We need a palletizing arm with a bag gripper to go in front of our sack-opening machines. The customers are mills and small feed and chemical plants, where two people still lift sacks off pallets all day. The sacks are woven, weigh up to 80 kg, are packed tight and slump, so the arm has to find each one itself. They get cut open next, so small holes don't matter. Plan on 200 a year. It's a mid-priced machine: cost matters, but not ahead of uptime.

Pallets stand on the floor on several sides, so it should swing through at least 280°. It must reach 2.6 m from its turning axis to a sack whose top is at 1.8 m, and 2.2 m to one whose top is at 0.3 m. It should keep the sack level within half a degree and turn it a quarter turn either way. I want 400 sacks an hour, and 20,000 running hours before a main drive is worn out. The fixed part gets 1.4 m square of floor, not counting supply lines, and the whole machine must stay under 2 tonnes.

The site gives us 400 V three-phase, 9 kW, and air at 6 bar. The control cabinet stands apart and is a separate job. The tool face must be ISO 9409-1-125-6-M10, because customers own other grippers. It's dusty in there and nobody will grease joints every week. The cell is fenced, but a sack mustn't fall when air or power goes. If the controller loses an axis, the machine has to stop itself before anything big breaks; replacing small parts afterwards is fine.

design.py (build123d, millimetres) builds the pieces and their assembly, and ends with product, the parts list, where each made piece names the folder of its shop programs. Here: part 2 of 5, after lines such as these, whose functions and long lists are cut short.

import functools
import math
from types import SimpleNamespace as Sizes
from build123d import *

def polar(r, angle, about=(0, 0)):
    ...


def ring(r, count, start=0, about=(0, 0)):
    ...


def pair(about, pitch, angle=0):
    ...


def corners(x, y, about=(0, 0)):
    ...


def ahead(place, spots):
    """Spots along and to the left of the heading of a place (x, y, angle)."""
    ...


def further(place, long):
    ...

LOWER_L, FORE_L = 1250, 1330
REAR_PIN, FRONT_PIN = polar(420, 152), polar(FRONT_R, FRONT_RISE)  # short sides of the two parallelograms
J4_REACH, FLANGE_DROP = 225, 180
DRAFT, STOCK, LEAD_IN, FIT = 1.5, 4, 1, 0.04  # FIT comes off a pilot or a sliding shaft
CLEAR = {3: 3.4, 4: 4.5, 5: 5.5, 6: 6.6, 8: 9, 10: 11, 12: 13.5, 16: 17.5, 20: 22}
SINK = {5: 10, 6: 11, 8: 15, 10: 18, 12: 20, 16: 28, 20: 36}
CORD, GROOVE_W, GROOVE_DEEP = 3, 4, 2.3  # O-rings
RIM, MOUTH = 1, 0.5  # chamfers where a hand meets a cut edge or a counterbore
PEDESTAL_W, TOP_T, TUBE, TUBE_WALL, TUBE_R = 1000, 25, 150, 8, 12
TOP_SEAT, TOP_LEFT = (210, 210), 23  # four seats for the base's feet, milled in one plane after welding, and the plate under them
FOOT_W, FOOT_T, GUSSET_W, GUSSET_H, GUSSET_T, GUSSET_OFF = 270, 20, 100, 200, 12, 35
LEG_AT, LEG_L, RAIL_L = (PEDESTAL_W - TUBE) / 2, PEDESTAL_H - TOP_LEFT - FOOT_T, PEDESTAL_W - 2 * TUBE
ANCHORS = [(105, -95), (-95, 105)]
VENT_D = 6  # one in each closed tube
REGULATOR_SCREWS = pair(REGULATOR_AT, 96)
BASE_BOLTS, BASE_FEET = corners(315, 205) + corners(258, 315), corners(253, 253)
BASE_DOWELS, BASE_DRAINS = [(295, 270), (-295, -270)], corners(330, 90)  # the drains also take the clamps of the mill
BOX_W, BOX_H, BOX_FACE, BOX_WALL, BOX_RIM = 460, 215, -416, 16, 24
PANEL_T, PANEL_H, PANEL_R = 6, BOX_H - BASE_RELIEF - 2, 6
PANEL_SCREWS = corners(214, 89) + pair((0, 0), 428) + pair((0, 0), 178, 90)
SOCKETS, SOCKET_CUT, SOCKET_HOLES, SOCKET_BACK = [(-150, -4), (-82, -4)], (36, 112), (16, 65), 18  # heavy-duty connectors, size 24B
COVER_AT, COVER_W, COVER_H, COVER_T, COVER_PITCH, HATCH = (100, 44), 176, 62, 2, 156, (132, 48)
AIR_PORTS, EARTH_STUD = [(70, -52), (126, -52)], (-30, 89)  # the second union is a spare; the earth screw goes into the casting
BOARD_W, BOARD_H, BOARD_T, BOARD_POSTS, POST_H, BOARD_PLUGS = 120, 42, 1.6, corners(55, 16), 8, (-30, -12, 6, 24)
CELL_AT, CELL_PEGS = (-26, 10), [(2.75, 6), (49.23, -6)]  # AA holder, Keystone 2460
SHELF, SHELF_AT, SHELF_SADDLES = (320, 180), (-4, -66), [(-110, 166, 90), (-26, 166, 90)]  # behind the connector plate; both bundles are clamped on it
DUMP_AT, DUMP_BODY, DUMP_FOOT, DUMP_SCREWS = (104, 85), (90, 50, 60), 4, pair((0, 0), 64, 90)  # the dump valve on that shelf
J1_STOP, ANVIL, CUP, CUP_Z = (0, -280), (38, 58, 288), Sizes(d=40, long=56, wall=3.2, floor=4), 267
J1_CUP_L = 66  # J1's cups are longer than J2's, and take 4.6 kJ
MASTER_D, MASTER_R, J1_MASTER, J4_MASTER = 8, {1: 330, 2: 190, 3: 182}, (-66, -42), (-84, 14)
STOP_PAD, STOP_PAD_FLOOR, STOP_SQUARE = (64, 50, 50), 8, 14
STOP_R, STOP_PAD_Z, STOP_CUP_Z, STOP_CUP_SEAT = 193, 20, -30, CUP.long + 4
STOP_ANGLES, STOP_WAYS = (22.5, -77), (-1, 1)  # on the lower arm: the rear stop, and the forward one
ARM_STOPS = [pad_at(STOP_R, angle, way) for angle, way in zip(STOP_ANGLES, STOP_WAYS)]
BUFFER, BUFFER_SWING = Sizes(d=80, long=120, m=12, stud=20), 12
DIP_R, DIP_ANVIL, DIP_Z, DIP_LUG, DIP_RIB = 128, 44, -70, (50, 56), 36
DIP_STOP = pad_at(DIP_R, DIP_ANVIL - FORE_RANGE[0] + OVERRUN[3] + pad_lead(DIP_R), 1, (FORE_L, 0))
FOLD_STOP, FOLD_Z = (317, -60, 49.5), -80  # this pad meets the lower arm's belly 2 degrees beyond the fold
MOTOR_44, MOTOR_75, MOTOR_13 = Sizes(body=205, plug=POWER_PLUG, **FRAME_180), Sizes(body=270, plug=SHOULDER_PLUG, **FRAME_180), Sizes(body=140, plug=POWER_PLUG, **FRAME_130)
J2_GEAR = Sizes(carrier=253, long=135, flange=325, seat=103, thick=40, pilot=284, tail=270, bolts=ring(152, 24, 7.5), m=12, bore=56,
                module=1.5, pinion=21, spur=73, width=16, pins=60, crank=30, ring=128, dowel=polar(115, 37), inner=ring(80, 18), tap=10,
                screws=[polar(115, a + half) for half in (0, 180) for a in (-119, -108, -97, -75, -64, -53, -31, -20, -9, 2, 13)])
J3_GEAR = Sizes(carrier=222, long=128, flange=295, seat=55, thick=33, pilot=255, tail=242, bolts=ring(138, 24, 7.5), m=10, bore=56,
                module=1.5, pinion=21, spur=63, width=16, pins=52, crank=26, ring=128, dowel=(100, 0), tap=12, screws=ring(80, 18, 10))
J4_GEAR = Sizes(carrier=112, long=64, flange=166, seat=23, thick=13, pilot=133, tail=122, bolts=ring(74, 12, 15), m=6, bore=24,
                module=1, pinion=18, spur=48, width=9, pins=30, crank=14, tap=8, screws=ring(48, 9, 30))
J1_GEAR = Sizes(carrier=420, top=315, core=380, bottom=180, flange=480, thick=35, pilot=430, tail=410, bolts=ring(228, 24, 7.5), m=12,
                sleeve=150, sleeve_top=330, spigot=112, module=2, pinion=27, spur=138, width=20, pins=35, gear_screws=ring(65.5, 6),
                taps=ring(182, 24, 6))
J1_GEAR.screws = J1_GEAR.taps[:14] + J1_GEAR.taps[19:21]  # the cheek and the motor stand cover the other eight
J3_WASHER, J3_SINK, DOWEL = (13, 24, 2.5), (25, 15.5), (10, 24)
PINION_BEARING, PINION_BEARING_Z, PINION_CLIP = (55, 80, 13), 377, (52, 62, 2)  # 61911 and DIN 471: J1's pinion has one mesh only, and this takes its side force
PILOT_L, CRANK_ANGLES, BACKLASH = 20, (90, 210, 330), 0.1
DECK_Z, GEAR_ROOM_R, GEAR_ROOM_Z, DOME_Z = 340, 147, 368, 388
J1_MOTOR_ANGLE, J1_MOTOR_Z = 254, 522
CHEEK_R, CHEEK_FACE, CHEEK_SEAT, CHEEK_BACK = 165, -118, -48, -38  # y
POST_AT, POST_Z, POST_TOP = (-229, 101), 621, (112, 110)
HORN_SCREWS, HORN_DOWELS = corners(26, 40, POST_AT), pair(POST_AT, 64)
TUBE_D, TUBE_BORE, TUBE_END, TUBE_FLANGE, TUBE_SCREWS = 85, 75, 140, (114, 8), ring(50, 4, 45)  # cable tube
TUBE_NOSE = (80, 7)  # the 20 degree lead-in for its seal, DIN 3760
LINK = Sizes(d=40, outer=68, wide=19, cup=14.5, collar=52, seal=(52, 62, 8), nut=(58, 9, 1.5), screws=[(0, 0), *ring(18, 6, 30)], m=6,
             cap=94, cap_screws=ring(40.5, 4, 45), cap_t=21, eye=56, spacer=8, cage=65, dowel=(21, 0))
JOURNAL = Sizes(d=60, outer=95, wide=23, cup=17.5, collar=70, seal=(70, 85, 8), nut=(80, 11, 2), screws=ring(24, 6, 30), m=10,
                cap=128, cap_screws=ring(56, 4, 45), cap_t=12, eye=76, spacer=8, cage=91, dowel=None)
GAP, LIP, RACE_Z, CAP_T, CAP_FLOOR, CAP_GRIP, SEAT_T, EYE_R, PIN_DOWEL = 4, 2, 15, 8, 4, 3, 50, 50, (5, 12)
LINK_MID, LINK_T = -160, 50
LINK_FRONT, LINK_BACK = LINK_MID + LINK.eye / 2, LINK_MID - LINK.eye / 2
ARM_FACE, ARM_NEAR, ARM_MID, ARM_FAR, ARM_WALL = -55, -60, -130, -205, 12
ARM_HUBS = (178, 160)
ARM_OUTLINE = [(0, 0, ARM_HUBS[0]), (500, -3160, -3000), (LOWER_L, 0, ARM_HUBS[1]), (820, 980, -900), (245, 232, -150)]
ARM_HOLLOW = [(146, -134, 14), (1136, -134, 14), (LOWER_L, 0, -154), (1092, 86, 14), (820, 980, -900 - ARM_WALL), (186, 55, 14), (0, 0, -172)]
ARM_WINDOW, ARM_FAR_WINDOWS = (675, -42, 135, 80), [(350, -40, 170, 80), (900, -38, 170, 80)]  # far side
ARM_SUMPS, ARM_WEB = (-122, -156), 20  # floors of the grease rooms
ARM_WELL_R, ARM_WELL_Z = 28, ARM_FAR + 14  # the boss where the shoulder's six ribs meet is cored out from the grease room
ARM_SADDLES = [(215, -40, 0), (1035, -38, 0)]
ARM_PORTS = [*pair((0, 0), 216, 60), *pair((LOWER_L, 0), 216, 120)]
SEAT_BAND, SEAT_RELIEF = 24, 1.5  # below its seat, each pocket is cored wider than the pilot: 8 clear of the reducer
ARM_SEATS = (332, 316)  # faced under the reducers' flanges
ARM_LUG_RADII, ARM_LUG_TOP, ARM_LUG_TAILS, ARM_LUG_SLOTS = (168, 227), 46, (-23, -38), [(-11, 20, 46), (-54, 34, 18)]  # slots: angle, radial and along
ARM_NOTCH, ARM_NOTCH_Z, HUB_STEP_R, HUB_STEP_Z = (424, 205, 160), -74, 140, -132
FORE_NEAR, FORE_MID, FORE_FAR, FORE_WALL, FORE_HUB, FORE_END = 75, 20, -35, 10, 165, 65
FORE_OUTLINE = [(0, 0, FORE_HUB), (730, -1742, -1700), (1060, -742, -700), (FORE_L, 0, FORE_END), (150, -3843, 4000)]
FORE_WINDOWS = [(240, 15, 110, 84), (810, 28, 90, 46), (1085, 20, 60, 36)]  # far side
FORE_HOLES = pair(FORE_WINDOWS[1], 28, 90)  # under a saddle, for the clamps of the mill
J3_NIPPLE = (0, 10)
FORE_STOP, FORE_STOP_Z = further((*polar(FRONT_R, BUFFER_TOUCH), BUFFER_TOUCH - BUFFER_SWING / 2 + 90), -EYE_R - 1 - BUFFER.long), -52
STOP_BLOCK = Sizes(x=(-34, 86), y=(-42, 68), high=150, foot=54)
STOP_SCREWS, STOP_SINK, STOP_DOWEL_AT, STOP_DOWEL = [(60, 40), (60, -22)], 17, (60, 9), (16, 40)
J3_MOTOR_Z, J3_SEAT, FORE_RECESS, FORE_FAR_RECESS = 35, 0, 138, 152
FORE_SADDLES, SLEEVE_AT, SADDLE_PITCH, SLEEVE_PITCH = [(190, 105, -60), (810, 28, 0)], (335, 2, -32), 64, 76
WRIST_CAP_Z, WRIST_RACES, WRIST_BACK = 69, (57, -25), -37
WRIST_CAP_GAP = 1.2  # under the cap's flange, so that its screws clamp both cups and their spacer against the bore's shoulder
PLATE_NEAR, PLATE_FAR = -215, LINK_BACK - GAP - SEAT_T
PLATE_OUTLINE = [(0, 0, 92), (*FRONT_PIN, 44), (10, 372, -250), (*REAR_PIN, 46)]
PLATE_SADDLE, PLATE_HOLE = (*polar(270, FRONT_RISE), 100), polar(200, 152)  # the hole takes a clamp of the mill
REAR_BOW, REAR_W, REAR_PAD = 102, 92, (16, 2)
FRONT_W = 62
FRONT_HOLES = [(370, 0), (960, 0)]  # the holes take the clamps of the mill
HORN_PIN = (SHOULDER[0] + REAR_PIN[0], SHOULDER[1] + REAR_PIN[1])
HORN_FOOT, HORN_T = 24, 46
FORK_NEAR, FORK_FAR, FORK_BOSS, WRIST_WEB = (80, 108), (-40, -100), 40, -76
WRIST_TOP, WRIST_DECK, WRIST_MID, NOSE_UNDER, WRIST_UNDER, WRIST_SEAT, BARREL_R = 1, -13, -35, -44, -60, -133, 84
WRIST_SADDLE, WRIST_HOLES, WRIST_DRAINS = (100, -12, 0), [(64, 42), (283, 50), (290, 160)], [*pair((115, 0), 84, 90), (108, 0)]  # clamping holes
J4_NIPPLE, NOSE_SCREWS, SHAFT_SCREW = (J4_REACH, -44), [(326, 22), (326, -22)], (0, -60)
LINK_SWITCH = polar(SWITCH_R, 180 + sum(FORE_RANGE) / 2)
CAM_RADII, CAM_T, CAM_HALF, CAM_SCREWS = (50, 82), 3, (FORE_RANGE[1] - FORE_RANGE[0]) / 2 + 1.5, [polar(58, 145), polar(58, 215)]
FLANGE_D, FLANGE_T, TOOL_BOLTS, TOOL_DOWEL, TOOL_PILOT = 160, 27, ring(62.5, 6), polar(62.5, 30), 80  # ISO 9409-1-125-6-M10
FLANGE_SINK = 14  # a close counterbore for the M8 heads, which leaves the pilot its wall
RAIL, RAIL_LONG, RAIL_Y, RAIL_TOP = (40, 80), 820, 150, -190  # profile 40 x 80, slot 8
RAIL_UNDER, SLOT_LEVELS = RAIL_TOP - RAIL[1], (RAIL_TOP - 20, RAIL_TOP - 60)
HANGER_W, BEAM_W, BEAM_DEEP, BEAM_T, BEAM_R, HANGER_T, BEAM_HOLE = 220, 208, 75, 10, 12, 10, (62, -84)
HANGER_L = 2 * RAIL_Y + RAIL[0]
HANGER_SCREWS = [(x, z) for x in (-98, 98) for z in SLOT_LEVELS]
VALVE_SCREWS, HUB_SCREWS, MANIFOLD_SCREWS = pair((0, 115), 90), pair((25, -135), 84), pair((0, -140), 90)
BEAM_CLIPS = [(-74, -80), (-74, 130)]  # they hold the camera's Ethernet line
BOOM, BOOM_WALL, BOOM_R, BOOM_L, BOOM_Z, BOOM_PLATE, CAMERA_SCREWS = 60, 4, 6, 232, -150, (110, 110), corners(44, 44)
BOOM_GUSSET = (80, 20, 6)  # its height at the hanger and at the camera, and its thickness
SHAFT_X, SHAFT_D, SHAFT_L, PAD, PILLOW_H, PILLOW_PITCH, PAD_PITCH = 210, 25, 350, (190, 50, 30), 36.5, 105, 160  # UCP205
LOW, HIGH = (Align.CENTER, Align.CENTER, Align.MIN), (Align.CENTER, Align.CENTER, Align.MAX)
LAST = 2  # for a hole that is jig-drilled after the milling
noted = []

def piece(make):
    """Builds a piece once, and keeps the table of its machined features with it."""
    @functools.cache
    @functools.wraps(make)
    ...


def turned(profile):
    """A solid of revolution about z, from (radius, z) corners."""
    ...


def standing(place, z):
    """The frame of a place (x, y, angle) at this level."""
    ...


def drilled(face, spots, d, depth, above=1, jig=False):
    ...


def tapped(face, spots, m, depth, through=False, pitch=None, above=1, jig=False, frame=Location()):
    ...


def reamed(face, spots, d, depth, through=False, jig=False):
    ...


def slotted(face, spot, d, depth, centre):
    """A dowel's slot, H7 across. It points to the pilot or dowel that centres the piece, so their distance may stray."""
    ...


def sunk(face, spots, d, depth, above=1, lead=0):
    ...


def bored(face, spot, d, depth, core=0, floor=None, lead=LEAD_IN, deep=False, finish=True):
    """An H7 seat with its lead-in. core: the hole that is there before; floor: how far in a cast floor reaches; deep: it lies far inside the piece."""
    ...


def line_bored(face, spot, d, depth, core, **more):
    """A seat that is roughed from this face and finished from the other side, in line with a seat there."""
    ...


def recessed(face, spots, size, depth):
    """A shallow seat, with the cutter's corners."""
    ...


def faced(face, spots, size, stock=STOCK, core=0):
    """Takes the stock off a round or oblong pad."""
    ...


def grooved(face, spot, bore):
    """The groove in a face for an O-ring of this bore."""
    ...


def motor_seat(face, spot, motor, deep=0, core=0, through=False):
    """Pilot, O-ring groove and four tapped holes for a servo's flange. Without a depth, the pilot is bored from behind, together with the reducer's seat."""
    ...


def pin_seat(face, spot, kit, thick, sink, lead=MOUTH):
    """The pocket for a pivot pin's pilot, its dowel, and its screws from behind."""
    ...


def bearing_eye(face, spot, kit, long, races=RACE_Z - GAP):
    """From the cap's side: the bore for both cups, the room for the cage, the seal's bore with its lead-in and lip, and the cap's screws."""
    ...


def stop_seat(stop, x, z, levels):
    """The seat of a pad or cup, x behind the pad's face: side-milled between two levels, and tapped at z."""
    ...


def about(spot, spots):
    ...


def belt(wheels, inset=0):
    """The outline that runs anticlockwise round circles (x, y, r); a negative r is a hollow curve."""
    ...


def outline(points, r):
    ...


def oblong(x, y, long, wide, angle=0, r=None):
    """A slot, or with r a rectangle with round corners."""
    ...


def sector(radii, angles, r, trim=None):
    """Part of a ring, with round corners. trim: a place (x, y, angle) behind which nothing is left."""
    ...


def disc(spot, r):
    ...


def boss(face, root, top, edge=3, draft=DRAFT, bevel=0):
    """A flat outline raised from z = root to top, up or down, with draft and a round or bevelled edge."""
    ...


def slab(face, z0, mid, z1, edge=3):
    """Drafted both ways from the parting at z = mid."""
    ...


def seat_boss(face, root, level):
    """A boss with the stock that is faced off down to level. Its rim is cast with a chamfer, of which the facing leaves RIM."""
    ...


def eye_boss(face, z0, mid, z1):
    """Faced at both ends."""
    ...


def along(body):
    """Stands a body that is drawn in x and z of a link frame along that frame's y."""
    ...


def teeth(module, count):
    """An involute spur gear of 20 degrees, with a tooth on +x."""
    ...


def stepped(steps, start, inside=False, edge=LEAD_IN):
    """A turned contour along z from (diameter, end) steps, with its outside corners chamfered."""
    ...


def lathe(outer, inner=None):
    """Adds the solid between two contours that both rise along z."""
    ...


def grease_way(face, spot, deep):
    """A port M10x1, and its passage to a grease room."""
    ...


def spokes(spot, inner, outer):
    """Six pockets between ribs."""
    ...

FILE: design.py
def hollow(wheels, wall, hubs):
    """The outline of a link's core: a wall inside its own, and clear of its hubs."""
    with BuildSketch() as sketch:
        add(belt(wheels, wall))
        for x, r in hubs:
            with Locations((x, 0)):
                Circle(r, mode=Mode.SUBTRACT)
        fillet(sketch.vertices().filter_by(lambda v: any(abs(math.hypot(v.X - x, v.Y) - r) < 0.01 and abs(v.Y) > 1 for x, r in hubs)), 14)
    return sketch.face()


def arm_lugs():
    """The outlines of the two curved stop lugs, with stock on their seats."""
    return [sector(ARM_LUG_RADII, angles, 6, further(stop, STOP_CUP_SEAT - STOCK)) for stop, *angles in zip(ARM_STOPS, STOP_ANGLES, ARM_LUG_TAILS)]


@functools.cache
def lower_arm_skin():
    with BuildPart() as skin:
        add(slab(belt(ARM_OUTLINE), ARM_FAR, ARM_MID, ARM_NEAR, 16))
        add(slab(belt([(8, -190, 45), (85, -140, 30), (-70, -130, 30)]), -145, ARM_MID, -80, 8))  # lobe
        add(boss(oblong(1012, 5, 36, 72, r=7), ARM_NEAR - 2, ARM_NEAR + 14, draft=12))  # lug
        add(slab(oblong(8 - MASTER_R[2], 0, 44, 30, r=10), ARM_MID - 6, ARM_MID, ARM_NEAR))  # mastering lug
        for lug, (angle, *slot) in zip(arm_lugs(), ARM_LUG_SLOTS):
            add([boss(lug, ARM_MID, ARM_LUG_TOP, 2, draft=1.1), boss(lug, ARM_MID, ARM_MID - 12)])
            add(boss(oblong(*polar(sum(ARM_LUG_RADII) / 2, angle), *slot, angle, r=6), ARM_LUG_TOP + 1, ARM_LUG_TOP - 16, draft=4), mode=Mode.SUBTRACT)
        add(boss(disc(ARM_NOTCH, ARM_NOTCH[2] + 2), ARM_FAR - 1, ARM_NOTCH_Z, 3, draft=1), mode=Mode.SUBTRACT)
        hub = belt([(LOWER_L, 0, HUB_STEP_R), (1000, HUB_STEP_R - 20, 20), (1000, -280, 20)])
        add(boss(disc((LOWER_L, 0), ARM_HUBS[1] + 30), HUB_STEP_Z, ARM_FAR - 1, 0, 0) - boss(hub, HUB_STEP_Z + 1, ARM_FAR - 2, 0, 1), mode=Mode.SUBTRACT)
        for x, r, sump, pockets in zip((0, LOWER_L), (166, 154), ARM_SUMPS, ((40, ARM_HUBS[0] - 24), (58, HUB_STEP_R - 14))):
            add(boss(disc((x, 0), r), ARM_MID + 20, ARM_FACE + STOCK, 2))
            add([boss(f, ARM_FAR - 1, sump - ARM_WEB, 5) for f in spokes((x, 0), *pockets)], mode=Mode.SUBTRACT)
        add(boss(disc((LOWER_L, 0), 54), ARM_FAR + 2, ARM_FAR - 1 - STOCK, 2))
    return skin.part


def windows(sizes, root, out):
    return [boss(oblong(*size), root, out, 0) for size in sizes]


@functools.cache
def lower_arm_cores():
    """The hollow, and the pockets of both reducers."""
    with BuildPart() as core:
        add(slab(belt(ARM_HOLLOW), ARM_FAR + ARM_WALL, ARM_MID, ARM_NEAR - ARM_WALL, 6))
        add(windows([ARM_WINDOW], ARM_NEAR - 20, ARM_NEAR + 50) + windows(ARM_FAR_WINDOWS, ARM_FAR + 20, ARM_FAR - 50))
        add(boss(arm_lugs()[0], ARM_NEAR, ARM_FACE - 46), mode=Mode.SUBTRACT)
        add(cored(ARM_NOTCH[:2], ARM_NOTCH[2] + 1 + ARM_WALL, ARM_MID), mode=Mode.SUBTRACT)
    cores, band = [core.part], ARM_FACE - SEAT_BAND
    for x, gear, sump in zip((0, LOWER_L), (J2_GEAR, J3_GEAR), ARM_SUMPS):
        seat, room = gear.pilot / 2 - STOCK - 1, gear.pilot / 2 + SEAT_RELIEF
        cores += [Pos(x, 0) * turned([(0, sump), (room - 6, sump), (room, sump + 6), (room, band - 1), (seat, band + 4), (seat, ARM_FACE + 50), (0, ARM_FACE + 50)])]
    cores[1] += boss(disc((0, 0), ARM_WELL_R), ARM_SUMPS[0] + 1, ARM_WELL_Z, 8)
    return cores


@piece
def make_lower_arm():
    face, back, elbow = ("+Z", ARM_FACE), ("-Z", ARM_FAR - 1), (LOWER_L, 0)
    with BuildPart() as arm:
        add(lower_arm_skin())
        add(lower_arm_cores(), mode=Mode.SUBTRACT)
        for k, sump in enumerate(ARM_SUMPS):
            tapped(("-Z", sump - ARM_WEB), ARM_PORTS[2 * k:2 * k + 2], 10, ARM_WEB, through=True, pitch=1, jig=True)
        reamed(("+Z", ARM_NEAR), [(-MASTER_R[2], 0)], MASTER_D, ARM_NEAR - ARM_MID + 6, through=True)
        reamed(("+Z", ARM_NEAR), [(LOWER_L - MASTER_R[3], 0)], MASTER_D, ARM_WALL, through=True)
        for spot, size, gear in zip(((0, 0), elbow), ARM_SEATS, (J2_GEAR, J3_GEAR)):
            faced(face, [spot], size, core=gear.pilot - 12)
            bored(face, spot, gear.pilot, SEAT_BAND + 1, core=gear.pilot - 12)
            tapped(face, about(spot, gear.bolts), gear.m, 2 * gear.m)
        for stop in ARM_STOPS:
            stop_seat(stop, STOP_CUP_SEAT, STOP_CUP_Z, (ARM_LUG_TOP, STOP_CUP_Z - CUP.d / 2 - 2))
            stop_seat(stop, STOP_PAD[0], STOP_PAD_Z, (ARM_LUG_TOP, STOP_PAD_Z - STOP_PAD[2] / 2 - 0.5))  # the ledge keeps the pad from turning
        tapped(("-Z", ARM_FAR), [s for at in ARM_SADDLES for s in saddle_holes(at)], 6, ARM_WALL, through=True)
        faced(back, [elbow], 112)
        pin_seat(back, elbow, JOURNAL, ARM_SUMPS[1] - back[1], 11, lead=0)
    return arm.part


def block_outline():
    """The stop block's bar, less the corner that is bevelled for the fold's pad."""
    (x0, x1), (y0, y1) = STOP_BLOCK.x, STOP_BLOCK.y
    x, y, angle = FOLD_SEAT
    slope = math.tan(math.radians(angle + 90))
    return [(x0, y0), (x1, y0), (x1, y1), (x + (y1 - y) / slope, y1), (x0, y + (x0 - x) * slope)]


FOLD_SEAT = (*tuple((standing(FORE_STOP, 0).inverse() * standing(further(FOLD_STOP, STOP_PAD[0]), 0)).position)[:2], FOLD_STOP[2] - FORE_STOP[2])  # in the block's frame
BLOCK_MIDDLE = ahead(FORE_STOP, [(sum(STOP_BLOCK.x) / 2, sum(STOP_BLOCK.y) / 2)])[0]
DIP_LUG_AT, DIP_LUG_END = further(DIP_STOP, STOP_PAD[0] - STOCK + DIP_LUG[0] / 2), DIP_Z - STOP_PAD[2] / 2 - 2


@functools.cache
def forearm_skin():
    wrist = (FORE_L, 0)
    with BuildPart() as skin:
        add(slab(belt(FORE_OUTLINE), FORE_FAR, FORE_MID, FORE_NEAR, 9))
        add(slab(outline([(-55, -140), (-32, -196), (14, -196), (36, -140)], 8), FORE_MID - 16, FORE_MID, FORE_MID + 22))  # mastering lug
        # The stop block's seat, with a rib that leads its load into both side walls, and the lug of the wrist's pad
        add(boss(outline(ahead(FORE_STOP, block_outline()), 10), FORE_FAR + 6, FORE_STOP_Z - STOCK, 2))
        add(boss(oblong(*ahead(FORE_STOP, [(109, STOP_DOWEL_AT[1])])[0], 98, 84, FORE_STOP[2], r=12), FORE_FAR + 6, FORE_STOP_Z + 2))
        add(boss(oblong(*DIP_LUG_AT[:2], *DIP_LUG, DIP_STOP[2], r=5), FORE_FAR + 8, DIP_LUG_END, 2, draft=1))
        add(boss(oblong(525, 35, 34, 76, r=5), FORE_NEAR - 2, FORE_NEAR + 5, 2, draft=10))
        add(boss(disc((0, 0), FORE_RECESS + 1), FORE_NEAR + 1, J3_MOTOR_Z - 2, 4), mode=Mode.SUBTRACT)
        add(boss(disc((0, 0), 127), J3_MOTOR_Z - 4, J3_MOTOR_Z + STOCK, 1))
        add(boss(disc((0, 0), FORE_FAR_RECESS + 1), FORE_FAR - 1, J3_SEAT - 6, 3), mode=Mode.SUBTRACT)
        add(boss(disc((0, 0), J3_GEAR.carrier / 2 - STOCK), J3_SEAT - 7, J3_SEAT - STOCK, 0), mode=Mode.SUBTRACT)
        add(boss(belt([(*wrist, 54), (FORE_L - 54, 37, 16), (FORE_L - 54, -37, 16)]), FORE_FAR + 2, WRIST_BACK - STOCK, 2))
        add([cored((0, 0), 52, FORE_MID), cored(wrist, JOURNAL.seal[1] / 2 - STOCK - 2, FORE_MID)], mode=Mode.SUBTRACT)
    return skin.part


def cored(spot, r, mid):
    """A cast hole, drawn from both sides."""
    return Pos(*spot, mid) * turned([(0, -90), (r + 2.4, -90), (r, 0), (r + 2.4, 90), (0, 90)])


@functools.cache
def forearm_core():
    with BuildPart() as core:
        add(slab(hollow(FORE_OUTLINE, FORE_WALL, [(0, FORE_HUB + 2), (FORE_L, FORE_END + 2)]), FORE_FAR + FORE_WALL, FORE_MID, FORE_NEAR - FORE_WALL, 5))
        add(windows(FORE_WINDOWS, FORE_FAR + 15, FORE_FAR - 50))
        rib = oblong(*further(DIP_LUG_AT, 14)[:2], DIP_LUG[0] + 28, DIP_RIB + 2, DIP_STOP[2])  # it ties the lug to the near wall, and feeds it from the riser there
        add([boss(rib, z, FORE_MID, 0, draft=1) for z in (FORE_FAR, FORE_NEAR)], mode=Mode.SUBTRACT)
    return core.part


def saddle_holes(at, pitch=SADDLE_PITCH):
    return pair(at, pitch, at[2] + 90)


@piece
def make_forearm():
    seat, cap, wrist = ("+Z", J3_MOTOR_Z), ("+Z", WRIST_CAP_Z - WRIST_CAP_GAP), (FORE_L, 0)
    with BuildPart() as arm:
        add(forearm_skin())
        add(forearm_core(), mode=Mode.SUBTRACT)
        tapped(("+Z", FORE_NEAR), [s for at in FORE_SADDLES for s in saddle_holes(at)] + saddle_holes(SLEEVE_AT, SLEEVE_PITCH), 6, FORE_WALL, through=True, jig=True)
        drilled(("+Z", FORE_NEAR), FORE_HOLES, CLEAR[6], FORE_WALL, jig=True)
        faced(("-Z", WRIST_BACK), [(FORE_L - 8, 0)], (130, 114))
        tapped(("-Z", WRIST_BACK), about(wrist, CAM_SCREWS), 5, 12)
        grease_way(("-X", -FORE_HUB), J3_NIPPLE, FORE_HUB - 52)
        reamed(("+Z", FORE_MID + 22), [(0, -MASTER_R[3])], MASTER_D, 38, through=True, jig=True)
        faced(("-Z", FORE_STOP_Z), [BLOCK_MIDDLE], 168)
        tapped(("-Z", FORE_STOP_Z), ahead(FORE_STOP, STOP_SCREWS), 16, FORE_FAR + FORE_WALL - FORE_STOP_Z, through=True)
        reamed(("-Z", FORE_STOP_Z), ahead(FORE_STOP, [STOP_DOWEL_AT]), STOP_DOWEL[0], STOP_DOWEL[1] / 2)
        stop_seat(DIP_STOP, STOP_PAD[0], DIP_Z, (DIP_LUG_END, DIP_Z + STOP_PAD[2] / 2 + 0.5))
        bored(("-Z", J3_SEAT - 6), (0, 0), J3_GEAR.carrier, 6, core=J3_GEAR.carrier - 2 * STOCK - 2, floor=102)
        bored(("-Z", J3_SEAT), (0, 0), MOTOR_44.pilot, J3_MOTOR_Z - J3_SEAT + 0.5, core=102, lead=0)
        grooved(("-Z", J3_SEAT), (0, 0), J3_GEAR.ring)
        slotted(("-Z", J3_SEAT), J3_GEAR.dowel, DOWEL[0], DOWEL[1] / 2 + 2, (0, 0))
        faced(seat, [(0, 0)], 258, core=102)
        motor_seat(seat, (0, 0), MOTOR_44)
        drilled(seat, J3_GEAR.screws, CLEAR[J3_GEAR.tap], J3_MOTOR_Z - J3_SEAT)
        sunk(seat, J3_GEAR.screws, *J3_SINK)
        sunk(seat, [(-114, -15)], 20, 6)
        faced(cap, [wrist], 2 * FORE_END + 4, stock=FORE_NEAR - cap[1], core=70)
        bearing_eye(cap, wrist, JOURNAL, cap[1] - WRIST_BACK, WRIST_RACES[1] - WRIST_BACK)
    return arm.part


@functools.cache
def elbow_plate_skin():
    mid, hub = (PLATE_NEAR + PLATE_FAR) / 2, ARM_FAR - 1 - GAP
    with BuildPart() as skin:
        add(slab(belt(PLATE_OUTLINE), PLATE_FAR, mid, PLATE_NEAR, 6))
        add(eye_boss(disc((0, 0), 70), hub - JOURNAL.eye, mid, hub))
        for spot in (REAR_PIN, FRONT_PIN):
            add([boss(disc(spot, EYE_R), mid, PLATE_FAR - 3), seat_boss(disc(spot, EYE_R), mid, LINK_BACK - GAP)])
        add(cored((0, 0), JOURNAL.seal[1] / 2 - STOCK - 2, mid), mode=Mode.SUBTRACT)
    return skin.part


@piece
def make_elbow_plate():
    hub = ARM_FAR - 1 - GAP
    seat, cap = ("+Z", LINK_BACK - GAP), ("-Z", hub - JOURNAL.eye)
    with BuildPart() as plate:
        add(elbow_plate_skin())
        drilled(("-Z", PLATE_FAR), [PLATE_HOLE], 9, PLATE_NEAR - PLATE_FAR, jig=True)
        tapped(("-Z", PLATE_FAR), saddle_holes(PLATE_SADDLE), 6, PLATE_NEAR - PLATE_FAR, through=True, jig=True)
        faced(("+Z", hub), [(0, 0)], 144, core=70)
        faced(seat, [REAR_PIN, FRONT_PIN], 2 * EYE_R + 4)
        faced(cap, [(0, 0)], 144, core=70)
        bearing_eye(cap, (0, 0), JOURNAL, JOURNAL.eye)
        for spot in (REAR_PIN, FRONT_PIN):
            pin_seat(seat, spot, LINK, SEAT_T + 3, 10)
    return plate.part


def link_body(wheels, length, open_eyes):
    """A solid bar between two eyes: an overrun of the forearm may load it with 43 kN."""
    with BuildPart() as skin:
        add(slab(belt(wheels), LINK_MID - LINK_T / 2, LINK_MID, LINK_MID + LINK_T / 2, 5))
        for x in (0, length):
            add(eye_boss(disc((x, 0), EYE_R + 1), LINK_BACK, LINK_MID, LINK_FRONT))
        add([cored((x, 0), LINK.seal[1] / 2 - STOCK - 2, LINK_MID) for x in open_eyes], mode=Mode.SUBTRACT)
    return skin.part


BOW_R = (LOWER_L ** 2 / 4 + REAR_BOW ** 2) / (2 * REAR_BOW) - 100
BOW_AT = (LOWER_L / 2, REAR_BOW - BOW_R)
REAR_HOLES = [polar(BOW_R, a, BOW_AT) for a in (73.5, 90, 106.5)]  # for the clamps of the mill


@functools.cache
def rear_link_skin():
    wheels = [(0, 0, EYE_R - 8), (*BOW_AT, REAR_W / 2 - BOW_R), (LOWER_L, 0, EYE_R - 8), (*BOW_AT, BOW_R + REAR_W / 2)]
    pads = [boss(disc(spot, REAR_PAD[0]), LINK_MID + LINK_T / 2 - 1, LINK_MID + LINK_T / 2 + REAR_PAD[1], 1, draft=10) for spot in REAR_HOLES[::2]]
    return link_body(wheels, LOWER_L, (0, LOWER_L)).fuse(*pads)


@piece
def make_rear_link():
    front, back, ends = ("+Z", LINK_FRONT), ("-Z", LINK_BACK), [(0, 0), (LOWER_L, 0)]
    with BuildPart() as link:
        add(rear_link_skin())
        drilled(("-Z", LINK_MID - LINK_T / 2), REAR_HOLES, 9, LINK_T + REAR_PAD[1], jig=True)
        for face, spot in zip((back, front), ends):
            faced(face, ends, 2 * EYE_R + 6, core=48)
        for face, spot in zip((back, front), ends):
            bearing_eye(face, spot, LINK, LINK.eye)
    return link.part


@functools.cache
def front_link_skin():
    r, half = 220, FRONT_W / 2
    wheels = [(0, 0, EYE_R - 3), (100, -half - r, -r), (FORE_L - 100, -half - r, -r), (FORE_L, 0, EYE_R - 3), (FORE_L - 100, half + r, -r), (100, half + r, -r)]
    return link_body(wheels, FORE_L, (0,))


@piece
def make_front_link():
    front, back, ends = ("+Z", LINK_FRONT), ("-Z", LINK_BACK), [(0, 0), (FORE_L, 0)]
    with BuildPart() as link:
        add(front_link_skin())
        drilled(("+Z", LINK_MID + LINK_T / 2), FRONT_HOLES, 6.6, LINK_T, jig=True)
        for face in (back, front):
            faced(face, ends, 2 * EYE_R + 6)
        bearing_eye(front, ends[0], LINK, LINK.eye)
        pin_seat(front, ends[1], LINK, LINK.eye, 13)
    return link.part


HORN_SEAT, HORN_MID = LINK_FRONT + GAP, -POST_AT[1]


@functools.cache
def horn_skin():
    x, sole = POST_AT[0], POST_Z
    with BuildPart() as skin:
        blade = belt([(x - 38, sole + 24, 14), (x + 40, sole + 24, 14), (100, 600, -272), (*HORN_PIN, EYE_R - 6), (575, 325, 900)])
        add(slab(blade, HORN_MID - HORN_T / 2, HORN_MID, HORN_MID + HORN_T / 2, 6))
        add(slab(disc(HORN_PIN, EYE_R - 2), HORN_SEAT - STOCK, HORN_MID, HORN_SEAT + SEAT_T))
        add(slab(oblong(x, sole + HORN_FOOT / 2, POST_TOP[0], HORN_FOOT + 2 * STOCK, r=4), HORN_MID - POST_TOP[1] / 2, HORN_MID, HORN_MID + POST_TOP[1] / 2, 2))
    return skin.part


@piece
def make_horn():
    holes, dowels = ([(x, -y) for x, y in spots] for spots in (HORN_SCREWS, HORN_DOWELS))
    with BuildPart() as horn:
        add(horn_skin())
        faced(("-Y", POST_Z), [(POST_AT[0], HORN_MID)], (116, 114))
        drilled(("-Y", POST_Z), holes, CLEAR[12], HORN_FOOT + STOCK)
        reamed(("-Y", POST_Z), dowels[:1], 10, 14)
        slotted(("-Y", POST_Z), dowels[1], 10, 14, dowels[0])
        faced(("-Z", HORN_SEAT), [HORN_PIN], 2 * EYE_R)
        pin_seat(("-Z", HORN_SEAT), HORN_PIN, LINK, SEAT_T, 7)
        sunk(("+Y", POST_Z + HORN_FOOT + STOCK), holes, 22, STOCK)
    return horn.part


EAR_SEAT = LINK_FRONT + GAP


@functools.cache
def wrist_skin():
    web_mid, near_mid, axis = WRIST_WEB - 12, sum(FORK_NEAR) / 2, (J4_REACH, 0)
    with BuildPart() as skin:
        # Platform and barrel
        deck = belt([(94, -84, 12), (*axis, 90), (94, 84, 12)])
        add(along(slab(deck, WRIST_UNDER, WRIST_MID, WRIST_DECK, 5)))
        add(along(seat_boss(oblong(*axis, 132, 132, r=14), WRIST_DECK - 2, WRIST_TOP)))
        add(along(boss(disc(axis, BARREL_R + 1), WRIST_UNDER + 10, WRIST_SEAT - STOCK, 2)))
        add(along(slab(oblong(310, 0, 60, 70, r=10), NOSE_UNDER, WRIST_MID, WRIST_TOP + STOCK, 0)))  # nose
        add(slab(outline([(196, -30), (272, -30), (272, 20), (256, 36), (196, 36)], 6), 75, 81, 87))  # motor guard
        # Near cheek
        add(slab(belt([(0, 0, 52), (165, -36, 23), (100, -10, 43)]), FORK_NEAR[0], near_mid, FORK_NEAR[1]))
        # Far cheek, which rises to the link's ear
        web = belt([(0, 0, 54), (262, -24, 32), (*FRONT_PIN, EYE_R - 8), (-30, 375, -320)])
        add(slab(web, WRIST_WEB - 24, web_mid, WRIST_WEB, 5))
        add(slab(belt([(0, 0, 36), (*LINK_SWITCH, 16)]), FORK_FAR[1], web_mid, WRIST_WEB))  # ear of the link switch
        add(slab(oblong(*polar(17, DIP_ANVIL - 90, polar(DIP_R, DIP_ANVIL)), 62, 34, DIP_ANVIL, r=5), FORK_FAR[1], web_mid, DIP_Z + 28, 2))  # anvil
        add([seat_boss(disc((0, 0), 50), web_mid, FORK_FAR[1] - 2), boss(disc((0, 0), 50), web_mid, FORK_FAR[0] - 3)])
        add(boss(disc((0, 0), FORK_BOSS), FORK_FAR[0] - 5, FORK_FAR[0] + 2, 0))
        add(eye_boss(disc(FRONT_PIN, EYE_R + 1), EAR_SEAT, web_mid, EAR_SEAT + LINK.eye))
        add(boss(outline([(130, 14), (255, 14), (268, 120), (205, 50)], 9), WRIST_WEB - 25, WRIST_WEB + 1, 0), mode=Mode.SUBTRACT)
        add(along(boss(oblong(123, 0, 52, 124, r=12), WRIST_DECK + 1, WRIST_UNDER + 14, 5)), mode=Mode.SUBTRACT)
        add(cored(FRONT_PIN, LINK.seal[1] / 2 - STOCK - 2, web_mid), mode=Mode.SUBTRACT)
        add([cored((0, 0), 24, z) for z in (web_mid, near_mid)], mode=Mode.SUBTRACT)
    return skin.part

@functools.cache
def wrist_core():
    """The J4 gear room."""
    r = J4_GEAR.pilot / 2 - 3
    return along(Pos(J4_REACH, 0) * turned([(0, WRIST_SEAT - 50), (r, WRIST_SEAT - 50), (r, WRIST_TOP - 30), (r - 6, WRIST_TOP - 24), (48, WRIST_TOP - 24), (48, 40), (0, 40)]))


@piece
def make_wrist_housing():
    top, under, ear, near, axis = ("+Y", WRIST_TOP), ("-Y", WRIST_SEAT), ("+Z", EAR_SEAT + LINK.eye), ("+Z", FORK_NEAR[1]), (J4_REACH, 0)
    with BuildPart() as wrist:
        add(wrist_skin())
        add(wrist_core(), mode=Mode.SUBTRACT)
        drilled(("+Z", WRIST_WEB), WRIST_HOLES, 9, 24, jig=True)
        drilled(("-Y", WRIST_UNDER), WRIST_DRAINS, 9, 14, jig=True)
        drilled(("-Y", NOSE_UNDER), NOSE_SCREWS, 5, WRIST_TOP + STOCK - NOSE_UNDER, jig=True)
        tapped(("+Z", 90), [J4_NIPPLE], 10, 28, through=True, pitch=1, jig=True)
        tapped(("-Z", FORK_FAR[1]), [LINK_SWITCH], 12, WRIST_WEB - FORK_FAR[1], through=True, pitch=1)
        tapped(("-X", -50), [SHAFT_SCREW], 10, 20, through=True, jig=True)
        reamed(("+Z", BARREL_R), [(J4_REACH, J4_MASTER[0])], MASTER_D, 12, jig=True)
        faced(("-Z", EAR_SEAT), [FRONT_PIN], 2 * EYE_R + 6, core=48)
        faced(("-Z", FORK_FAR[1] - 2), [(0, 0)], 104, core=46)
        faced(ear, [FRONT_PIN], 2 * EYE_R + 6, core=48)
        bearing_eye(ear, FRONT_PIN, LINK, LINK.eye)
        bored(near, (0, 0), JOURNAL.collar, FORK_NEAR[1] - FORK_NEAR[0] + 1, core=46)
        line_bored(("-Z", FORK_FAR[1] - 2), (0, 0), JOURNAL.d, FORK_FAR[0] - FORK_FAR[1] + 5, core=46)
        with Locations((0, 0, FORK_FAR[0])):
            Cylinder(FORK_BOSS + 2, STOCK, align=LOW, mode=Mode.SUBTRACT)
        tapped(near, saddle_holes(WRIST_SADDLE), 6, 14)
        faced(under, [axis], 2 * BARREL_R + 4, core=124)
        bored(under, axis, J4_GEAR.pilot, PILOT_L + 1, core=124)
        tapped(under, about(axis, J4_GEAR.bolts), 6, 14)
        sunk(under, ring(BARREL_R + 2, 12, 0, axis), 14, 28)  # flutes
        faced(top, [(J4_REACH + 24, 0)], (186, 136))
        motor_seat(top, axis, MOTOR_13, 8, core=94)
        tapped(top, NOSE_SCREWS, 6, 14)
    return wrist.part


# ======== Turned pieces ========
def o_groove(d, z):
    """The groove of an O-ring in a pilot, as corners that rise along z."""
    return [(d / 2, z - GROOVE_W / 2), (d / 2 - GROOVE_DEEP, z - GROOVE_W / 2), (d / 2 - GROOVE_DEEP, z + GROOVE_W / 2), (d / 2, z + GROOVE_W / 2)]


def pin_body(kit, sealed=False):
    """Pilot and seal track, the k6 seat of both cones, and the locknut's thread behind its relief."""
    seat_end, collar = nut_level(kit), stepped([(kit.collar - FIT, RACE_Z)], -PILOT_L)
    with BuildPart() as pin:
        lathe(collar[:2] + o_groove(kit.collar - FIT, -PILOT_L / 2) * sealed + collar[2:] + [(kit.d / 2 + 0.01, RACE_Z), (kit.d / 2 + 0.01, seat_end - 3)]
              + thread_end(kit, seat_end - 3, seat_end + thread_l(kit)))
        tapped(("-Z", -PILOT_L), kit.screws, kit.m, 2 * kit.m + 3)
        if kit.dowel:
            reamed(("-Z", -PILOT_L), [kit.dowel], PIN_DOWEL[0], PIN_DOWEL[1] / 2)
    return pin.part


def nut_level(kit):
    return RACE_Z + 2 * kit.wide + kit.spacer


def thread_l(kit):
    """The nut, two full pitches for its locking ring, and the chamfer."""
    return kit.nut[1] + 3 * kit.nut[2] + 0.5


def thread_end(kit, start, end):
    way, r, root = math.copysign(1, end - start), kit.d / 2, kit.d / 2 - kit.nut[2]
    return [(root, start), (root, start + 4 * way), (r, start + 4 * way), (r, end - kit.nut[2] * way), (root, end)]


@piece
def make_link_pin():
    return pin_body(LINK)


@piece
def make_elbow_journal():
    return pin_body(JOURNAL, sealed=True)  # its screws come from the J3 grease room


def cap_body(kit, spigot, thick, inner):
    """Its spigot keeps the cups in their bore."""
    with BuildPart() as cap:
        lathe(stepped([(kit.outer - FIT, 0), (kit.cap, thick)], -spigot, edge=0.5), inner)
        drilled(("+Z", thick), kit.cap_screws, CLEAR[5], thick)
        sunk(("+Z", thick), kit.cap_screws, SINK[5], thick - CAP_GRIP)
    return cap.part


def closed_cap(kit):
    spigot, r, floor = kit.eye + GAP - nut_level(kit) + kit.wide - kit.cup, kit.cage / 2, kit.cap_t - CAP_FLOOR
    return cap_body(kit, spigot, kit.cap_t, [(r, -spigot), (r, floor), (0, floor), (0, kit.cap_t)])


@piece
def make_link_cap():
    return closed_cap(LINK)


@piece
def make_elbow_cap():
    return closed_cap(JOURNAL)


@piece
def make_wrist_cap():
    spigot, seal = WRIST_CAP_Z - WRIST_RACES[0] + JOURNAL.wide - JOURNAL.cup, JOURNAL.seal[1]
    return cap_body(JOURNAL, spigot, CAP_T, stepped([(JOURNAL.cage, -4), (seal, CAP_T - LIP), (seal - 5, CAP_T)], -spigot, inside=True, edge=0.8))


WRIST_NUT_Z = FORK_FAR[1] - 2


@piece
def make_wrist_shaft():
    r = JOURNAL.d / 2 - FIT / 4
    with BuildPart() as shaft:
        lathe(thread_end(JOURNAL, WRIST_NUT_Z + 3, WRIST_NUT_Z - thread_l(JOURNAL))[::-1] + [(r, WRIST_NUT_Z + 3), (r, WRIST_RACES[0])]
              + stepped([(JOURNAL.collar - FIT, FORK_NEAR[1] + 2)], WRIST_RACES[0]))
        tapped(("+Z", FORK_NEAR[1] + 2), pair((0, 0), 44), 8, 14)  # for the puller, and to hold against the nut
    return shaft.part


def sleeve_body(long, outer=JOURNAL.collar - FIT, bore=JOURNAL.d + 0.2):
    with BuildPart() as sleeve:
        lathe(stepped([(outer, long)], 0, edge=0.5), stepped([(bore, long)], 0, inside=True, edge=0.5))
    return sleeve.part


@piece
def make_wrist_spacer():
    return sleeve_body(WRIST_RACES[0] - WRIST_RACES[1] - 2 * JOURNAL.wide, JOURNAL.outer - 0.2, JOURNAL.seal[1])


@piece
def make_link_spacer():
    return sleeve_body(LINK.spacer, LINK.outer - 0.2, 60)


@piece
def make_cup_spacer():
    return sleeve_body(JOURNAL.spacer, JOURNAL.outer - 0.2, JOURNAL.seal[1])


@piece
def make_seal_collar():
    return sleeve_body(WRIST_RACES[1] - FORK_FAR[0])


@piece
def make_cable_tube():
    long, top = DOME_Z - TUBE_END, TUBE_FLANGE[1]
    outer = stepped([(TUBE_D - FIT, 0), (TUBE_FLANGE[0], top)], -long)
    with BuildPart() as tube:
        nose = [(TUBE_NOSE[0] / 2, -long), ((TUBE_D - FIT) / 2, TUBE_NOSE[1] - long)]
        lathe(nose + o_groove(TUBE_D - FIT, -PILOT_L / 2) + outer[2:], stepped([(TUBE_BORE, top)], -long, inside=True))
        drilled(("+Z", top), TUBE_SCREWS, CLEAR[6], top, jig=True)
    return tube.part


def crush_body(long):
    r, hole = CUP.d / 2 - CUP.wall, CLEAR[8] / 2
    with BuildPart() as cup:
        lathe(stepped([(CUP.d, long)], 0, edge=0.5), [(hole, 0), (hole, CUP.floor), (r, CUP.floor), (r, long)])
    return cup.part


@piece
def make_crush_cup():
    return crush_body(CUP.long)


@piece
def make_turret_cup():
    return crush_body(J1_CUP_L)


@piece
def make_tool_flange():
    with BuildPart() as flange:
        lathe(stepped([(FLANGE_D, FLANGE_T)], 0), [(TOOL_PILOT / 2 + MOUTH, 0), (TOOL_PILOT / 2, MOUTH), (TOOL_PILOT / 2, 8), (20, 8), (20, FLANGE_T - 3),
                                                   (J4_GEAR.carrier / 2, FLANGE_T - 3), (J4_GEAR.carrier / 2, FLANGE_T - 0.5), (J4_GEAR.carrier / 2 + 0.5, FLANGE_T)])
        drilled(("-Z", 0), FLANGE_SCREWS, CLEAR[8], FLANGE_T - 3)
        sunk(("-Z", 0), FLANGE_SCREWS, FLANGE_SINK, 9)
        tapped(("-Z", 0), TOOL_BOLTS, 10, 17)
        reamed(("-Z", 0), [TOOL_DOWEL], 10, 14)
        reamed(("-Y", -FLANGE_D / 2), [(0, J4_MASTER[1])], MASTER_D, 10, jig=True)
    return flange.part


FLANGE_SCREWS = [(x, -y) for x, y in J4_GEAR.screws]
TIE_WEB, HOB_RUN, KEY_RELIEF, PINION_SEAT = 20, 22, 8, PINION_BEARING_Z - J1_MOTOR_Z + MOTOR_44.out


def keyway(motor):
    """Width, and reach from the axis, of the hub's keyway to DIN 6885."""
    return motor.key[0], motor.shaft / 2 + 0.4 * motor.key[1] + 0.2


def pinion_body(motor, gear, reach):
    """An input pinion on its own shank. z = 0 is the end of the motor's shaft, and the teeth begin at -reach."""
    tip, neck, face = gear.module * (gear.pinion + 2), math.floor(gear.module * (gear.pinion - 2.5) - 0.5), gear.width + 2
    top, bore, hole, (wide, deep) = face - reach, motor.shaft / 2, CLEAR[motor.tie] / 2, keyway(motor)
    shank = [(neck / 2, top + HOB_RUN), (20, top + HOB_RUN), (20, -8), (motor.hub / 2, -8)] if reach > 60 else [(neck / 2, top + HOB_RUN), (motor.hub / 2, top + HOB_RUN)]
    if gear is J1_GEAR:
        seat, groove, clip = PINION_BEARING[0] / 2 + 0.01, PINION_CLIP[0] / 2, PINION_SEAT + PINION_BEARING[2]
        shank = [shank[0], (31, top + HOB_RUN), (31, PINION_SEAT), (seat, PINION_SEAT), (seat, clip), (groove, clip), (groove, clip + PINION_CLIP[2] + 0.15),
                 (seat, clip + PINION_CLIP[2] + 0.15), (seat, clip + 6), (motor.hub / 2, clip + 9)]
    mouth = [(7.5, -reach), (7.5, -TIE_WEB), (hole, -TIE_WEB)] if reach > 60 else [(hole, -reach)]
    with BuildPart() as pinion:
        lathe([(tip / 2 - 0.5, -reach), (tip / 2, 0.5 - reach), (tip / 2, top), (neck / 2, top), *shank, (motor.hub / 2, motor.hub_l - 1), (motor.hub / 2 - 1, motor.hub_l)],
              [*mouth, (hole, 0), (bore, 0), (bore, 2), (deep + 1, 2), (deep + 1, KEY_RELIEF), (bore, KEY_RELIEF), (bore, motor.hub_l - 1), (bore + 1, motor.hub_l)])
        with Locations((deep / 2, 0, KEY_RELIEF - 1)):
            Box(deep, wide, motor.hub_l, align=LOW, mode=Mode.SUBTRACT)
        with BuildSketch(Plane.XY.offset(-reach)):
            Circle(tip / 2 + 1)
            add(teeth(gear.module, gear.pinion), mode=Mode.SUBTRACT)
        extrude(amount=face, mode=Mode.SUBTRACT)
    return pinion.part


J4_FACE = -FLANGE_DROP + FLANGE_T - 3
PINIONS = {1: (MOTOR_44, J1_GEAR, J1_MOTOR_Z - MOTOR_44.out - J1_GEAR.sleeve_top + 1),
           2: (MOTOR_75, J2_GEAR, CHEEK_SEAT - CHEEK_FACE - MOTOR_75.out + J2_GEAR.long + J2_GEAR.width + 2),
           3: (MOTOR_44, J3_GEAR, J3_MOTOR_Z - J3_SEAT - MOTOR_44.out + J3_GEAR.long + J3_GEAR.width + 2),
           4: (MOTOR_13, J4_GEAR, WRIST_TOP - MOTOR_13.out - J4_FACE - J4_GEAR.long)}


@piece
def make_j1_pinion():
    return pinion_body(*PINIONS[1])


@piece
def make_j2_pinion():
    return pinion_body(*PINIONS[2])


@piece
def make_j3_pinion():
    return pinion_body(*PINIONS[3])


@piece
def make_j4_pinion():
    return pinion_body(*PINIONS[4])


@piece
def make_centre_gear():
    g = J1_GEAR
    tip = g.module * (g.spur + 2)
    with BuildPart() as gear:
        lathe(stepped([(tip, g.width)], 0, edge=0.5), stepped([(g.spigot, g.width)], 0, inside=True))
        drilled(("+Z", g.width), g.gear_screws, CLEAR[8], g.width, jig=True)
        with BuildSketch():
            Circle(tip / 2 + 1)
            add(teeth(g.module, g.spur), mode=Mode.SUBTRACT)
        extrude(amount=g.width, mode=Mode.SUBTRACT)
    return gear.part


@piece
def make_hook_shaft():
    with BuildPart() as shaft:
        lathe(stepped([(SHAFT_D - FIT, SHAFT_L / 2)], -SHAFT_L / 2))
    return shaft.part


# ======== Plate, tube and profile ========
def holes(spots, d):
    with Locations(*[s[:2] for s in spots]):
        Circle(d / 2, mode=Mode.SUBTRACT)


def flat(sketch, thick):
    """Adds a plate that is cut to this outline."""
    noted.append(dict(kind="plate", face=sketch.face(), thick=thick))
    extrude(sketch.face(), thick, dir=(0, 0, 1))


def tube_body(long, side=TUBE, wall=TUBE_WALL, r=TUBE_R):
    with BuildPart() as tube:
        with BuildSketch(Plane.YZ):
            RectangleRounded(side, side, r)
            RectangleRounded(side - 2 * wall, side - 2 * wall, r - wall, mode=Mode.SUBTRACT)
        extrude(amount=long / 2, both=True)
        drilled(("-Z", -side / 2), [(0, 0)], VENT_D, wall, jig=True)
    return tube.part


@piece
def make_leg():
    return tube_body(LEG_L)


@piece
def make_rail():
    return tube_body(RAIL_L)


@piece
def make_front_rail():
    with BuildPart() as rail:
        add(tube_body(RAIL_L))
        tapped(("-Y", -TUBE / 2), REGULATOR_SCREWS, 6, TUBE_WALL, through=True, jig=True)
    return rail.part


@piece
def make_boom():
    return tube_body(BOOM_L, BOOM, BOOM_WALL, BOOM_R)


@piece
def make_top_plate():
    with BuildPart() as plate:
        with BuildSketch(mode=Mode.PRIVATE) as sketch:
            RectangleRounded(PEDESTAL_W, PEDESTAL_W, TUBE_R)
        flat(sketch, TOP_T)
        chamfer(plate.edges().filter_by(Plane.XY), RIM)
        drilled(("+Z", TOP_T), BASE_DRAINS, 9, TOP_T, jig=True)
        recessed(("+Z", TOP_T), BASE_FEET, TOP_SEAT, TOP_T - TOP_LEFT)
        tapped(("+Z", TOP_LEFT), BASE_BOLTS, 20, TOP_LEFT, through=True, jig=LAST)
        reamed(("+Z", TOP_LEFT), BASE_DOWELS, 16, 15, jig=LAST)
    return plate.part


@piece
def make_foot():
    with BuildPart() as foot:
        with BuildSketch(mode=Mode.PRIVATE) as sketch:
            RectangleRounded(FOOT_W, FOOT_W, 6)
            holes(ANCHORS, 22)
        flat(sketch, FOOT_T)
    return foot.part


@piece
def make_gusset():
    with BuildPart() as gusset:
        with BuildSketch(mode=Mode.PRIVATE) as sketch:
            Polygon((12, 0), (GUSSET_W, 0), (GUSSET_W, 10), (10, GUSSET_H), (0, GUSSET_H), (0, 12), align=None)
        flat(sketch, GUSSET_T)
    return gusset.part


SOCKET_SCREWS = [s for at in SOCKETS for s in corners(*SOCKET_HOLES, at)]


@piece
def make_connector_plate():
    face = ("+Z", PANEL_T)
    with BuildPart() as plate:
        with BuildSketch(mode=Mode.PRIVATE) as sketch:
            RectangleRounded(BOX_W, PANEL_H, PANEL_R)
            holes([*PANEL_SCREWS, EARTH_STUD], CLEAR[6])
            with Locations(*SOCKETS):
                RectangleRounded(*SOCKET_CUT, 2, mode=Mode.SUBTRACT)
            with Locations(COVER_AT):
                RectangleRounded(*HATCH, 3, mode=Mode.SUBTRACT)
        flat(sketch, PANEL_T)
        chamfer(plate.faces().sort_by(Axis.Z)[-1].outer_wire().edges(), RIM)
        tapped(face, SOCKET_SCREWS, 4, PANEL_T, through=True, jig=True)
        tapped(face, pair(COVER_AT, COVER_PITCH), 5, PANEL_T, through=True, jig=True)
        tapped(face, AIR_PORTS, 16, PANEL_T, through=True, pitch=1.5, jig=True)
    return plate.part


@piece
def make_harness_shelf():
    with BuildPart() as shelf:
        with BuildSketch(mode=Mode.PRIVATE) as sketch:
            Rectangle(*SHELF, align=(Align.CENTER, Align.MIN))
            holes([(x - SHELF_AT[0], 0) for x, y in SOCKET_SCREWS if y < 0], 12)  # room for the tips of the sockets' screws
        flat(sketch, PANEL_T)
        tapped(("+Z", PANEL_T), [s for at in SHELF_SADDLES for s in saddle_holes(at)], 6, PANEL_T, through=True, jig=True)
        tapped(("+Z", PANEL_T), about(DUMP_AT, DUMP_SCREWS), 5, PANEL_T, through=True, jig=True)
    return shelf.part


@piece
def make_battery_cover():
    with BuildPart() as cover:
        with BuildSketch(mode=Mode.PRIVATE) as sketch:
            RectangleRounded(COVER_W, COVER_H, 6)
            holes(pair((0, 0), COVER_PITCH), CLEAR[5])
        flat(sketch, COVER_T)
        reamed(("+Z", COVER_T), BOARD_POSTS, 4.2, COVER_T, through=True, jig=True)
    return cover.part


@piece
def make_battery_board():
    with BuildPart() as board:
        with BuildSketch():
            Rectangle(BOARD_W, BOARD_H)
            holes(BOARD_POSTS, 3.2)
            holes(about(CELL_AT, CELL_PEGS), 2.64)
        extrude(amount=BOARD_T)
    return board.part


@piece
def make_stop_block():
    """It hangs from its seat at z = 0."""
    foot = ("-Z", -STOP_BLOCK.foot)
    with BuildPart() as block:
        with BuildSketch():
            Polygon(*block_outline(), align=None)
        extrude(amount=-STOP_BLOCK.high)
        with Locations((0, 0, -STOP_BLOCK.foot)):
            Box(STOP_BLOCK.x[1], 2 * STOP_BLOCK.y[1], STOP_BLOCK.high, align=(Align.MIN, Align.CENTER, Align.MAX), mode=Mode.SUBTRACT)
        drilled(foot, STOP_SCREWS, CLEAR[16], STOP_BLOCK.foot)
        sunk(foot, STOP_SCREWS, 26, STOP_SINK)
        reamed(("+Z", 0), [STOP_DOWEL_AT], STOP_DOWEL[0], STOP_DOWEL[1] / 2 + 2)
        tapped(("+X", 0), [(0, LINK_MID - FORE_STOP_Z)], BUFFER.m, BUFFER.stud + 1, jig=True)
        tapped(("-X", 0), [(0, 0)], 8, 18, jig=True, frame=standing(FOLD_SEAT, FOLD_Z - FORE_STOP_Z))
    return block.part


@piece
def make_stop_pad():
    face = ("-X", 0)
    with BuildPart() as pad:
        Box(*STOP_PAD, align=(Align.MIN, Align.CENTER, Align.CENTER))
        drilled(face, [(0, 0)], CLEAR[8], STOP_PAD[0])
        sunk(face, [(0, 0)], SINK[8], STOP_PAD[0] - STOP_PAD_FLOOR)
    return pad.part


@piece
def make_switch_cam():
    with BuildPart() as cam:
        with BuildSketch(mode=Mode.PRIVATE) as sketch:
            add(sector(CAM_RADII, (180 - CAM_HALF, 180 + CAM_HALF), 2))
            holes(CAM_SCREWS, CLEAR[5])
        flat(sketch, CAM_T)
    return cam.part


@piece
def make_hanger_beam():
    with BuildPart() as beam:
        with BuildSketch(Plane.XZ):
            with Locations((0, -BEAM_DEEP)):
                RectangleRounded(BEAM_W, 2 * BEAM_DEEP, BEAM_R + BEAM_T)
                RectangleRounded(BEAM_W - 2 * BEAM_T, 2 * (BEAM_DEEP - BEAM_T), BEAM_R, mode=Mode.SUBTRACT)
                Rectangle(2 * BEAM_W, 2 * BEAM_DEEP, align=(Align.CENTER, Align.MAX), mode=Mode.SUBTRACT)
        extrude(amount=HANGER_L / 2, both=True)
        drilled(("+Z", 0), TOOL_BOLTS, CLEAR[10], BEAM_T, jig=True)
        drilled(("+Z", 0), [BEAM_HOLE, (0, 0)], 20, BEAM_T, jig=True)  # the middle one leads to J4's drain plug
        drilled(("+Z", 0), VALVE_SCREWS, CLEAR[5], BEAM_T, jig=True)
        drilled(("+Z", 0), BEAM_CLIPS, 9, BEAM_T, jig=True)
        tapped(("+Z", 0), HUB_SCREWS, 5, BEAM_T, through=True, jig=True)
        reamed(("+Z", 0), [TOOL_DOWEL], 10, BEAM_T, through=True, jig=True)
    return beam.part


@piece
def make_hanger_plate():
    with BuildPart() as plate:
        with BuildSketch(mode=Mode.PRIVATE) as sketch:
            with Locations((0, (RAIL_UNDER + 6) / 2)):
                RectangleRounded(HANGER_W, 6 - RAIL_UNDER, 4)
        flat(sketch, HANGER_T)
        drilled(("+Z", HANGER_T), HANGER_SCREWS, CLEAR[8], HANGER_T, jig=True)
        tapped(("+Z", HANGER_T), MANIFOLD_SCREWS, 5, HANGER_T, through=True, jig=True)
    return plate.part


@piece
def make_boom_plate():
    with BuildPart() as plate:
        with BuildSketch(mode=Mode.PRIVATE) as sketch:
            RectangleRounded(*BOOM_PLATE, 6)
        flat(sketch, HANGER_T)
        drilled(("+Z", HANGER_T), CAMERA_SCREWS, CLEAR[6], HANGER_T, jig=True)
    return plate.part


@piece
def make_boom_gusset():
    root, tip, thick = BOOM_GUSSET
    with BuildPart() as gusset:
        with BuildSketch(mode=Mode.PRIVATE) as sketch:
            Polygon((0, 0), (BOOM_L, 0), (BOOM_L, tip), (0, root), align=None)
        flat(sketch, thick)
    return gusset.part


SLOT = [(4.1, 0), (4.1, 4.5), (10, 4.5), (10, 6.5), (4.5, 12.2)]  # half of a slot 8: across, and in from the face
RAIL_VOID = [(x * i, y * j) for i, j, turn in ((1, 1, 1), (-1, 1, -1), (-1, -1, 1), (1, -1, -1)) for x, y in [(16, 5.5), (11, 6), (4, 12.5)][::turn]]
RAIL_PORTS, RAIL_PORT_D = pair((0, 0), RAIL[0], 90), 6.8


def rail_outline():
    points, (w, h) = [], (RAIL[0] / 2, RAIL[1] / 2)
    slot = [(-a, d) for a, d in SLOT] + SLOT[::-1]
    for turn, out, half, mids in ((0, w, h, (-w, w)), (90, h, w, (0,)), (180, w, h, (-w, w)), (270, h, w, (0,))):
        side = [(out, 2 - half), *[(out - d, m + a) for m in mids for a, d in slot], (out, half - 2)]
        points += [tuple(round(v, 3) for v in polar(x, turn, polar(y, turn + 90))) for x, y in side]
    return points
